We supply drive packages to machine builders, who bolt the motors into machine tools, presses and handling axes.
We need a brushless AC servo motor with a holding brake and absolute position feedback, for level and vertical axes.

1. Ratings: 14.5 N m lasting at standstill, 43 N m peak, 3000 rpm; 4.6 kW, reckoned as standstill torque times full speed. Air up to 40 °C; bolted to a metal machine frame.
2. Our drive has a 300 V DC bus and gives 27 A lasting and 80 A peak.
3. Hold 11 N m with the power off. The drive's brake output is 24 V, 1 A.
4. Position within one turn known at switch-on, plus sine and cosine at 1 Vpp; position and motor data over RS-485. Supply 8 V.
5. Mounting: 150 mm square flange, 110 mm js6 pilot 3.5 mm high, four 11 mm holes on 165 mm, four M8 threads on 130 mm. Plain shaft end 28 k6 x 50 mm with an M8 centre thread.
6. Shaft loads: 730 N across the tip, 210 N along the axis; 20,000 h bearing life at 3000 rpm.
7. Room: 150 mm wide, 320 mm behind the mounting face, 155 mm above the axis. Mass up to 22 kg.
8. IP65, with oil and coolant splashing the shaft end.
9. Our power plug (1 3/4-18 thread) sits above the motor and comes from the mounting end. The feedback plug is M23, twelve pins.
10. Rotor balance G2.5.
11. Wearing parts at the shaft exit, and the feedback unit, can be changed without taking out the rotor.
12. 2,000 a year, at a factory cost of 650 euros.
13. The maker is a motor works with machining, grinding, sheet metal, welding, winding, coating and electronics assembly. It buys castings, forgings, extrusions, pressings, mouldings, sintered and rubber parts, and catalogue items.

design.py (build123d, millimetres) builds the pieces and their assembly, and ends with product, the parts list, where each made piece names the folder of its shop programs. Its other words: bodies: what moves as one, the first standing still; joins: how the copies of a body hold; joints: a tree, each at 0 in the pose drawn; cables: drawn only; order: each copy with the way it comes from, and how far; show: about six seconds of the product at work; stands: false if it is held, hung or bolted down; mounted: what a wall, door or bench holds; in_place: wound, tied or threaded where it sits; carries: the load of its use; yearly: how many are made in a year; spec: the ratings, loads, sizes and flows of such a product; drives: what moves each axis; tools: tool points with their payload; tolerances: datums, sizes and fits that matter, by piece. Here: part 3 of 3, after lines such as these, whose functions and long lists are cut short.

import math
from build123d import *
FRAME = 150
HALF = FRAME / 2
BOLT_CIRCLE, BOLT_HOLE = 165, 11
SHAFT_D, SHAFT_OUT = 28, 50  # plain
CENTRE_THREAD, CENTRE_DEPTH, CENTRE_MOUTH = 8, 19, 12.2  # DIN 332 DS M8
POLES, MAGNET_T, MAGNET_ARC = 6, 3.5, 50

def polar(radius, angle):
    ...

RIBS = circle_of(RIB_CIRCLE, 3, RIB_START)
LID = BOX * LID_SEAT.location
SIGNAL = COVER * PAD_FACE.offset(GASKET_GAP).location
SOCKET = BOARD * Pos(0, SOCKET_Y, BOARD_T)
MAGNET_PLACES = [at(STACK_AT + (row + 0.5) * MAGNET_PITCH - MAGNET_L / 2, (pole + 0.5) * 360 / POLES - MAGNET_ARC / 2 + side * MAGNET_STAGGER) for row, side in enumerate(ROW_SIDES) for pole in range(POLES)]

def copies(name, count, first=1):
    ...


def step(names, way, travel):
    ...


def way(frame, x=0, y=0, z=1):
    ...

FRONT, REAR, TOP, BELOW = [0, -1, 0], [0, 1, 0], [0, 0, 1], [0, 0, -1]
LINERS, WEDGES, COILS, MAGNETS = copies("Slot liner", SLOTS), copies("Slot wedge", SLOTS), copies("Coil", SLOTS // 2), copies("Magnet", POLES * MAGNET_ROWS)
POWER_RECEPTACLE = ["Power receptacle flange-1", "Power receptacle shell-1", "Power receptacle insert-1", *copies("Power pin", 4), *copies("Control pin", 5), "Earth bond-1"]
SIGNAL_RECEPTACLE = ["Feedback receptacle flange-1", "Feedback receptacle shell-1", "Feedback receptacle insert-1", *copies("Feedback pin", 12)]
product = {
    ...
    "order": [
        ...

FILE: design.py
        {"group": "rotor", "steps": [
            {"put": ["Shaft-1"]}, step(["@core"], REAR, 235), step(["Front balance plate-1"], FRONT, 90), step(["Balance plate-1"], REAR, 95),
            *[step([name], way(place, *polar(1, MAGNET_ARC / 2), 0), 15) for name, place in zip(MAGNETS, MAGNET_PLACES)],
            {"put": ["Rotor band-1"], "in_place": "wound"},
            step(copies("Balance screw", 2), REAR, 8),  # as many in each plate as two-plane balancing asks for, with a dummy for the brake's hub
            # both bearings are pressed on by their inner rings, with the shaft standing on its other end
            step(["Front bearing inner ring-1", "Front bearing outer ring-1"], FRONT, 85),
            step(["Brake shim-1"], REAR, 85), step(["Brake key-1"], TOP, 10), step(["Brake armature-1"], REAR, 85), step(["Brake shim-2"], REAR, 60), step(["Brake circlip-1"], REAR, 60),
            step(["@brake"], REAR, 65),  # its gap lies open: a setting ring, which holds the shaft where the preloaded bearing will, lets it be gauged and shimmed
            step(["Rear bearing inner ring-1", "Rear bearing outer ring-1"], REAR, 35), step(["Bearing circlip-1"], REAR, 20),
            step(["@shield"], REAR, 45), step(copies("Brake screw", 4), REAR, 35)]},
        step(["@rotor"], REAR, 290), step(copies("Shield screw", 8), REAR, 35), step(["Shaft seal-1"], FRONT, 65), step(["Brake plug-1"], TOP, 35),
        {"group": "board", "steps": [{"put": ["Feedback board-1"]}, step(["Board socket-1"], REAR, 5)]},
        {"group": "encoder", "steps": [
            {"put": ["Encoder body-1", "Encoder hub-1"]}, step(["Torque arm-1"], FRONT, 5), step(copies("Encoder screw", 2), FRONT, 10),
            step(["@board"], REAR, 5), step(copies("Encoder screw", 3, 3), REAR, 10)]},
        step(["@encoder"], REAR, 20), step(["Taper screw-1"], REAR, 25), step(copies("Arm screw", 2), REAR, 30),
        {"group": "cover", "steps": [
            {"put": ["Encoder housing-1"]}, step(["Feedback gasket-1"], way(SIGNAL), 5), step(SIGNAL_RECEPTACLE, way(SIGNAL), 10), step(copies("Receptacle screw", 4, 5), way(SIGNAL), 30)]},
        step(["@cover"], REAR, 40), step(copies("Ear screw", 3), REAR, 45), step(["Harness plug-1"], way(SOCKET, 0, 1, 0), 5),
        step(["End O-ring-1"], REAR, 5), step(["End lid-1"], REAR, 5), step(copies("End screw", len(RIBS)), REAR, 15),
        step(["Window O-ring-1"], TOP, 5), step(["Adapter plate-1"], TOP, 10), step(copies("Adapter screw", 4), TOP, 15),
        step(["Earth terminal-1"], TOP, 10), step(["Earth washer-1"], TOP, 10), step(["Earth screw-1"], TOP, 20),
        step(["Box gasket-1"], TOP, 5), step(["Power box-1"], TOP, 10), step(copies("Box screw", 4), TOP, 65),
        step(["Power gasket-1"], FRONT, 5), step(POWER_RECEPTACLE, FRONT, 15), step(copies("Receptacle screw", 4), FRONT, 30),
        step(["Lid gasket-1"], way(LID), 5), step(["Box lid-1"], way(LID), 10), step(copies("Lid screw", 2), way(LID), 35),
        step(["Rating plate-1"], [1, 0, 0], 10),
    ],
    "show": [{"move": {"shaft": 90}, "seconds": 0.8}, {"move": {"shaft": 180}, "seconds": 0.8}, {"move": {"shaft": -180}, "seconds": 1.4},
             {"move": {"shaft": 1440}, "seconds": 2, "steady": True}, {"move": {"shaft": 1080}, "seconds": 1}],
    "carries": [{"on": ["Shaft-1"], "newtons": 730}],
    "stands": False,
    "mounted": ["Front flange-1"],
    "spec": {
        "grams": 19000,
        "size": [FRAME, None, None],
        "volts": 300, "watts": 4600, "ip": 65,  # standstill torque times full speed, a ceiling, since the lasting torque falls with speed
        "mates": [["Front flange-1", f"PCD {BOLT_CIRCLE}"], ["Shaft-1", f"M{CENTRE_THREAD}"]],
        "loads": [{"on": "Shaft-1", "newtons": 730, "way": [0, 0, -1], "at": [0, -SHAFT_OUT, HALF + SHAFT_D / 2]}, {"on": "Shaft-1", "newtons": 210, "way": REAR, "at": [0, -SHAFT_OUT, HALF]},
                  {"joint": "shaft", "newton_metres": 43}],
    },
}
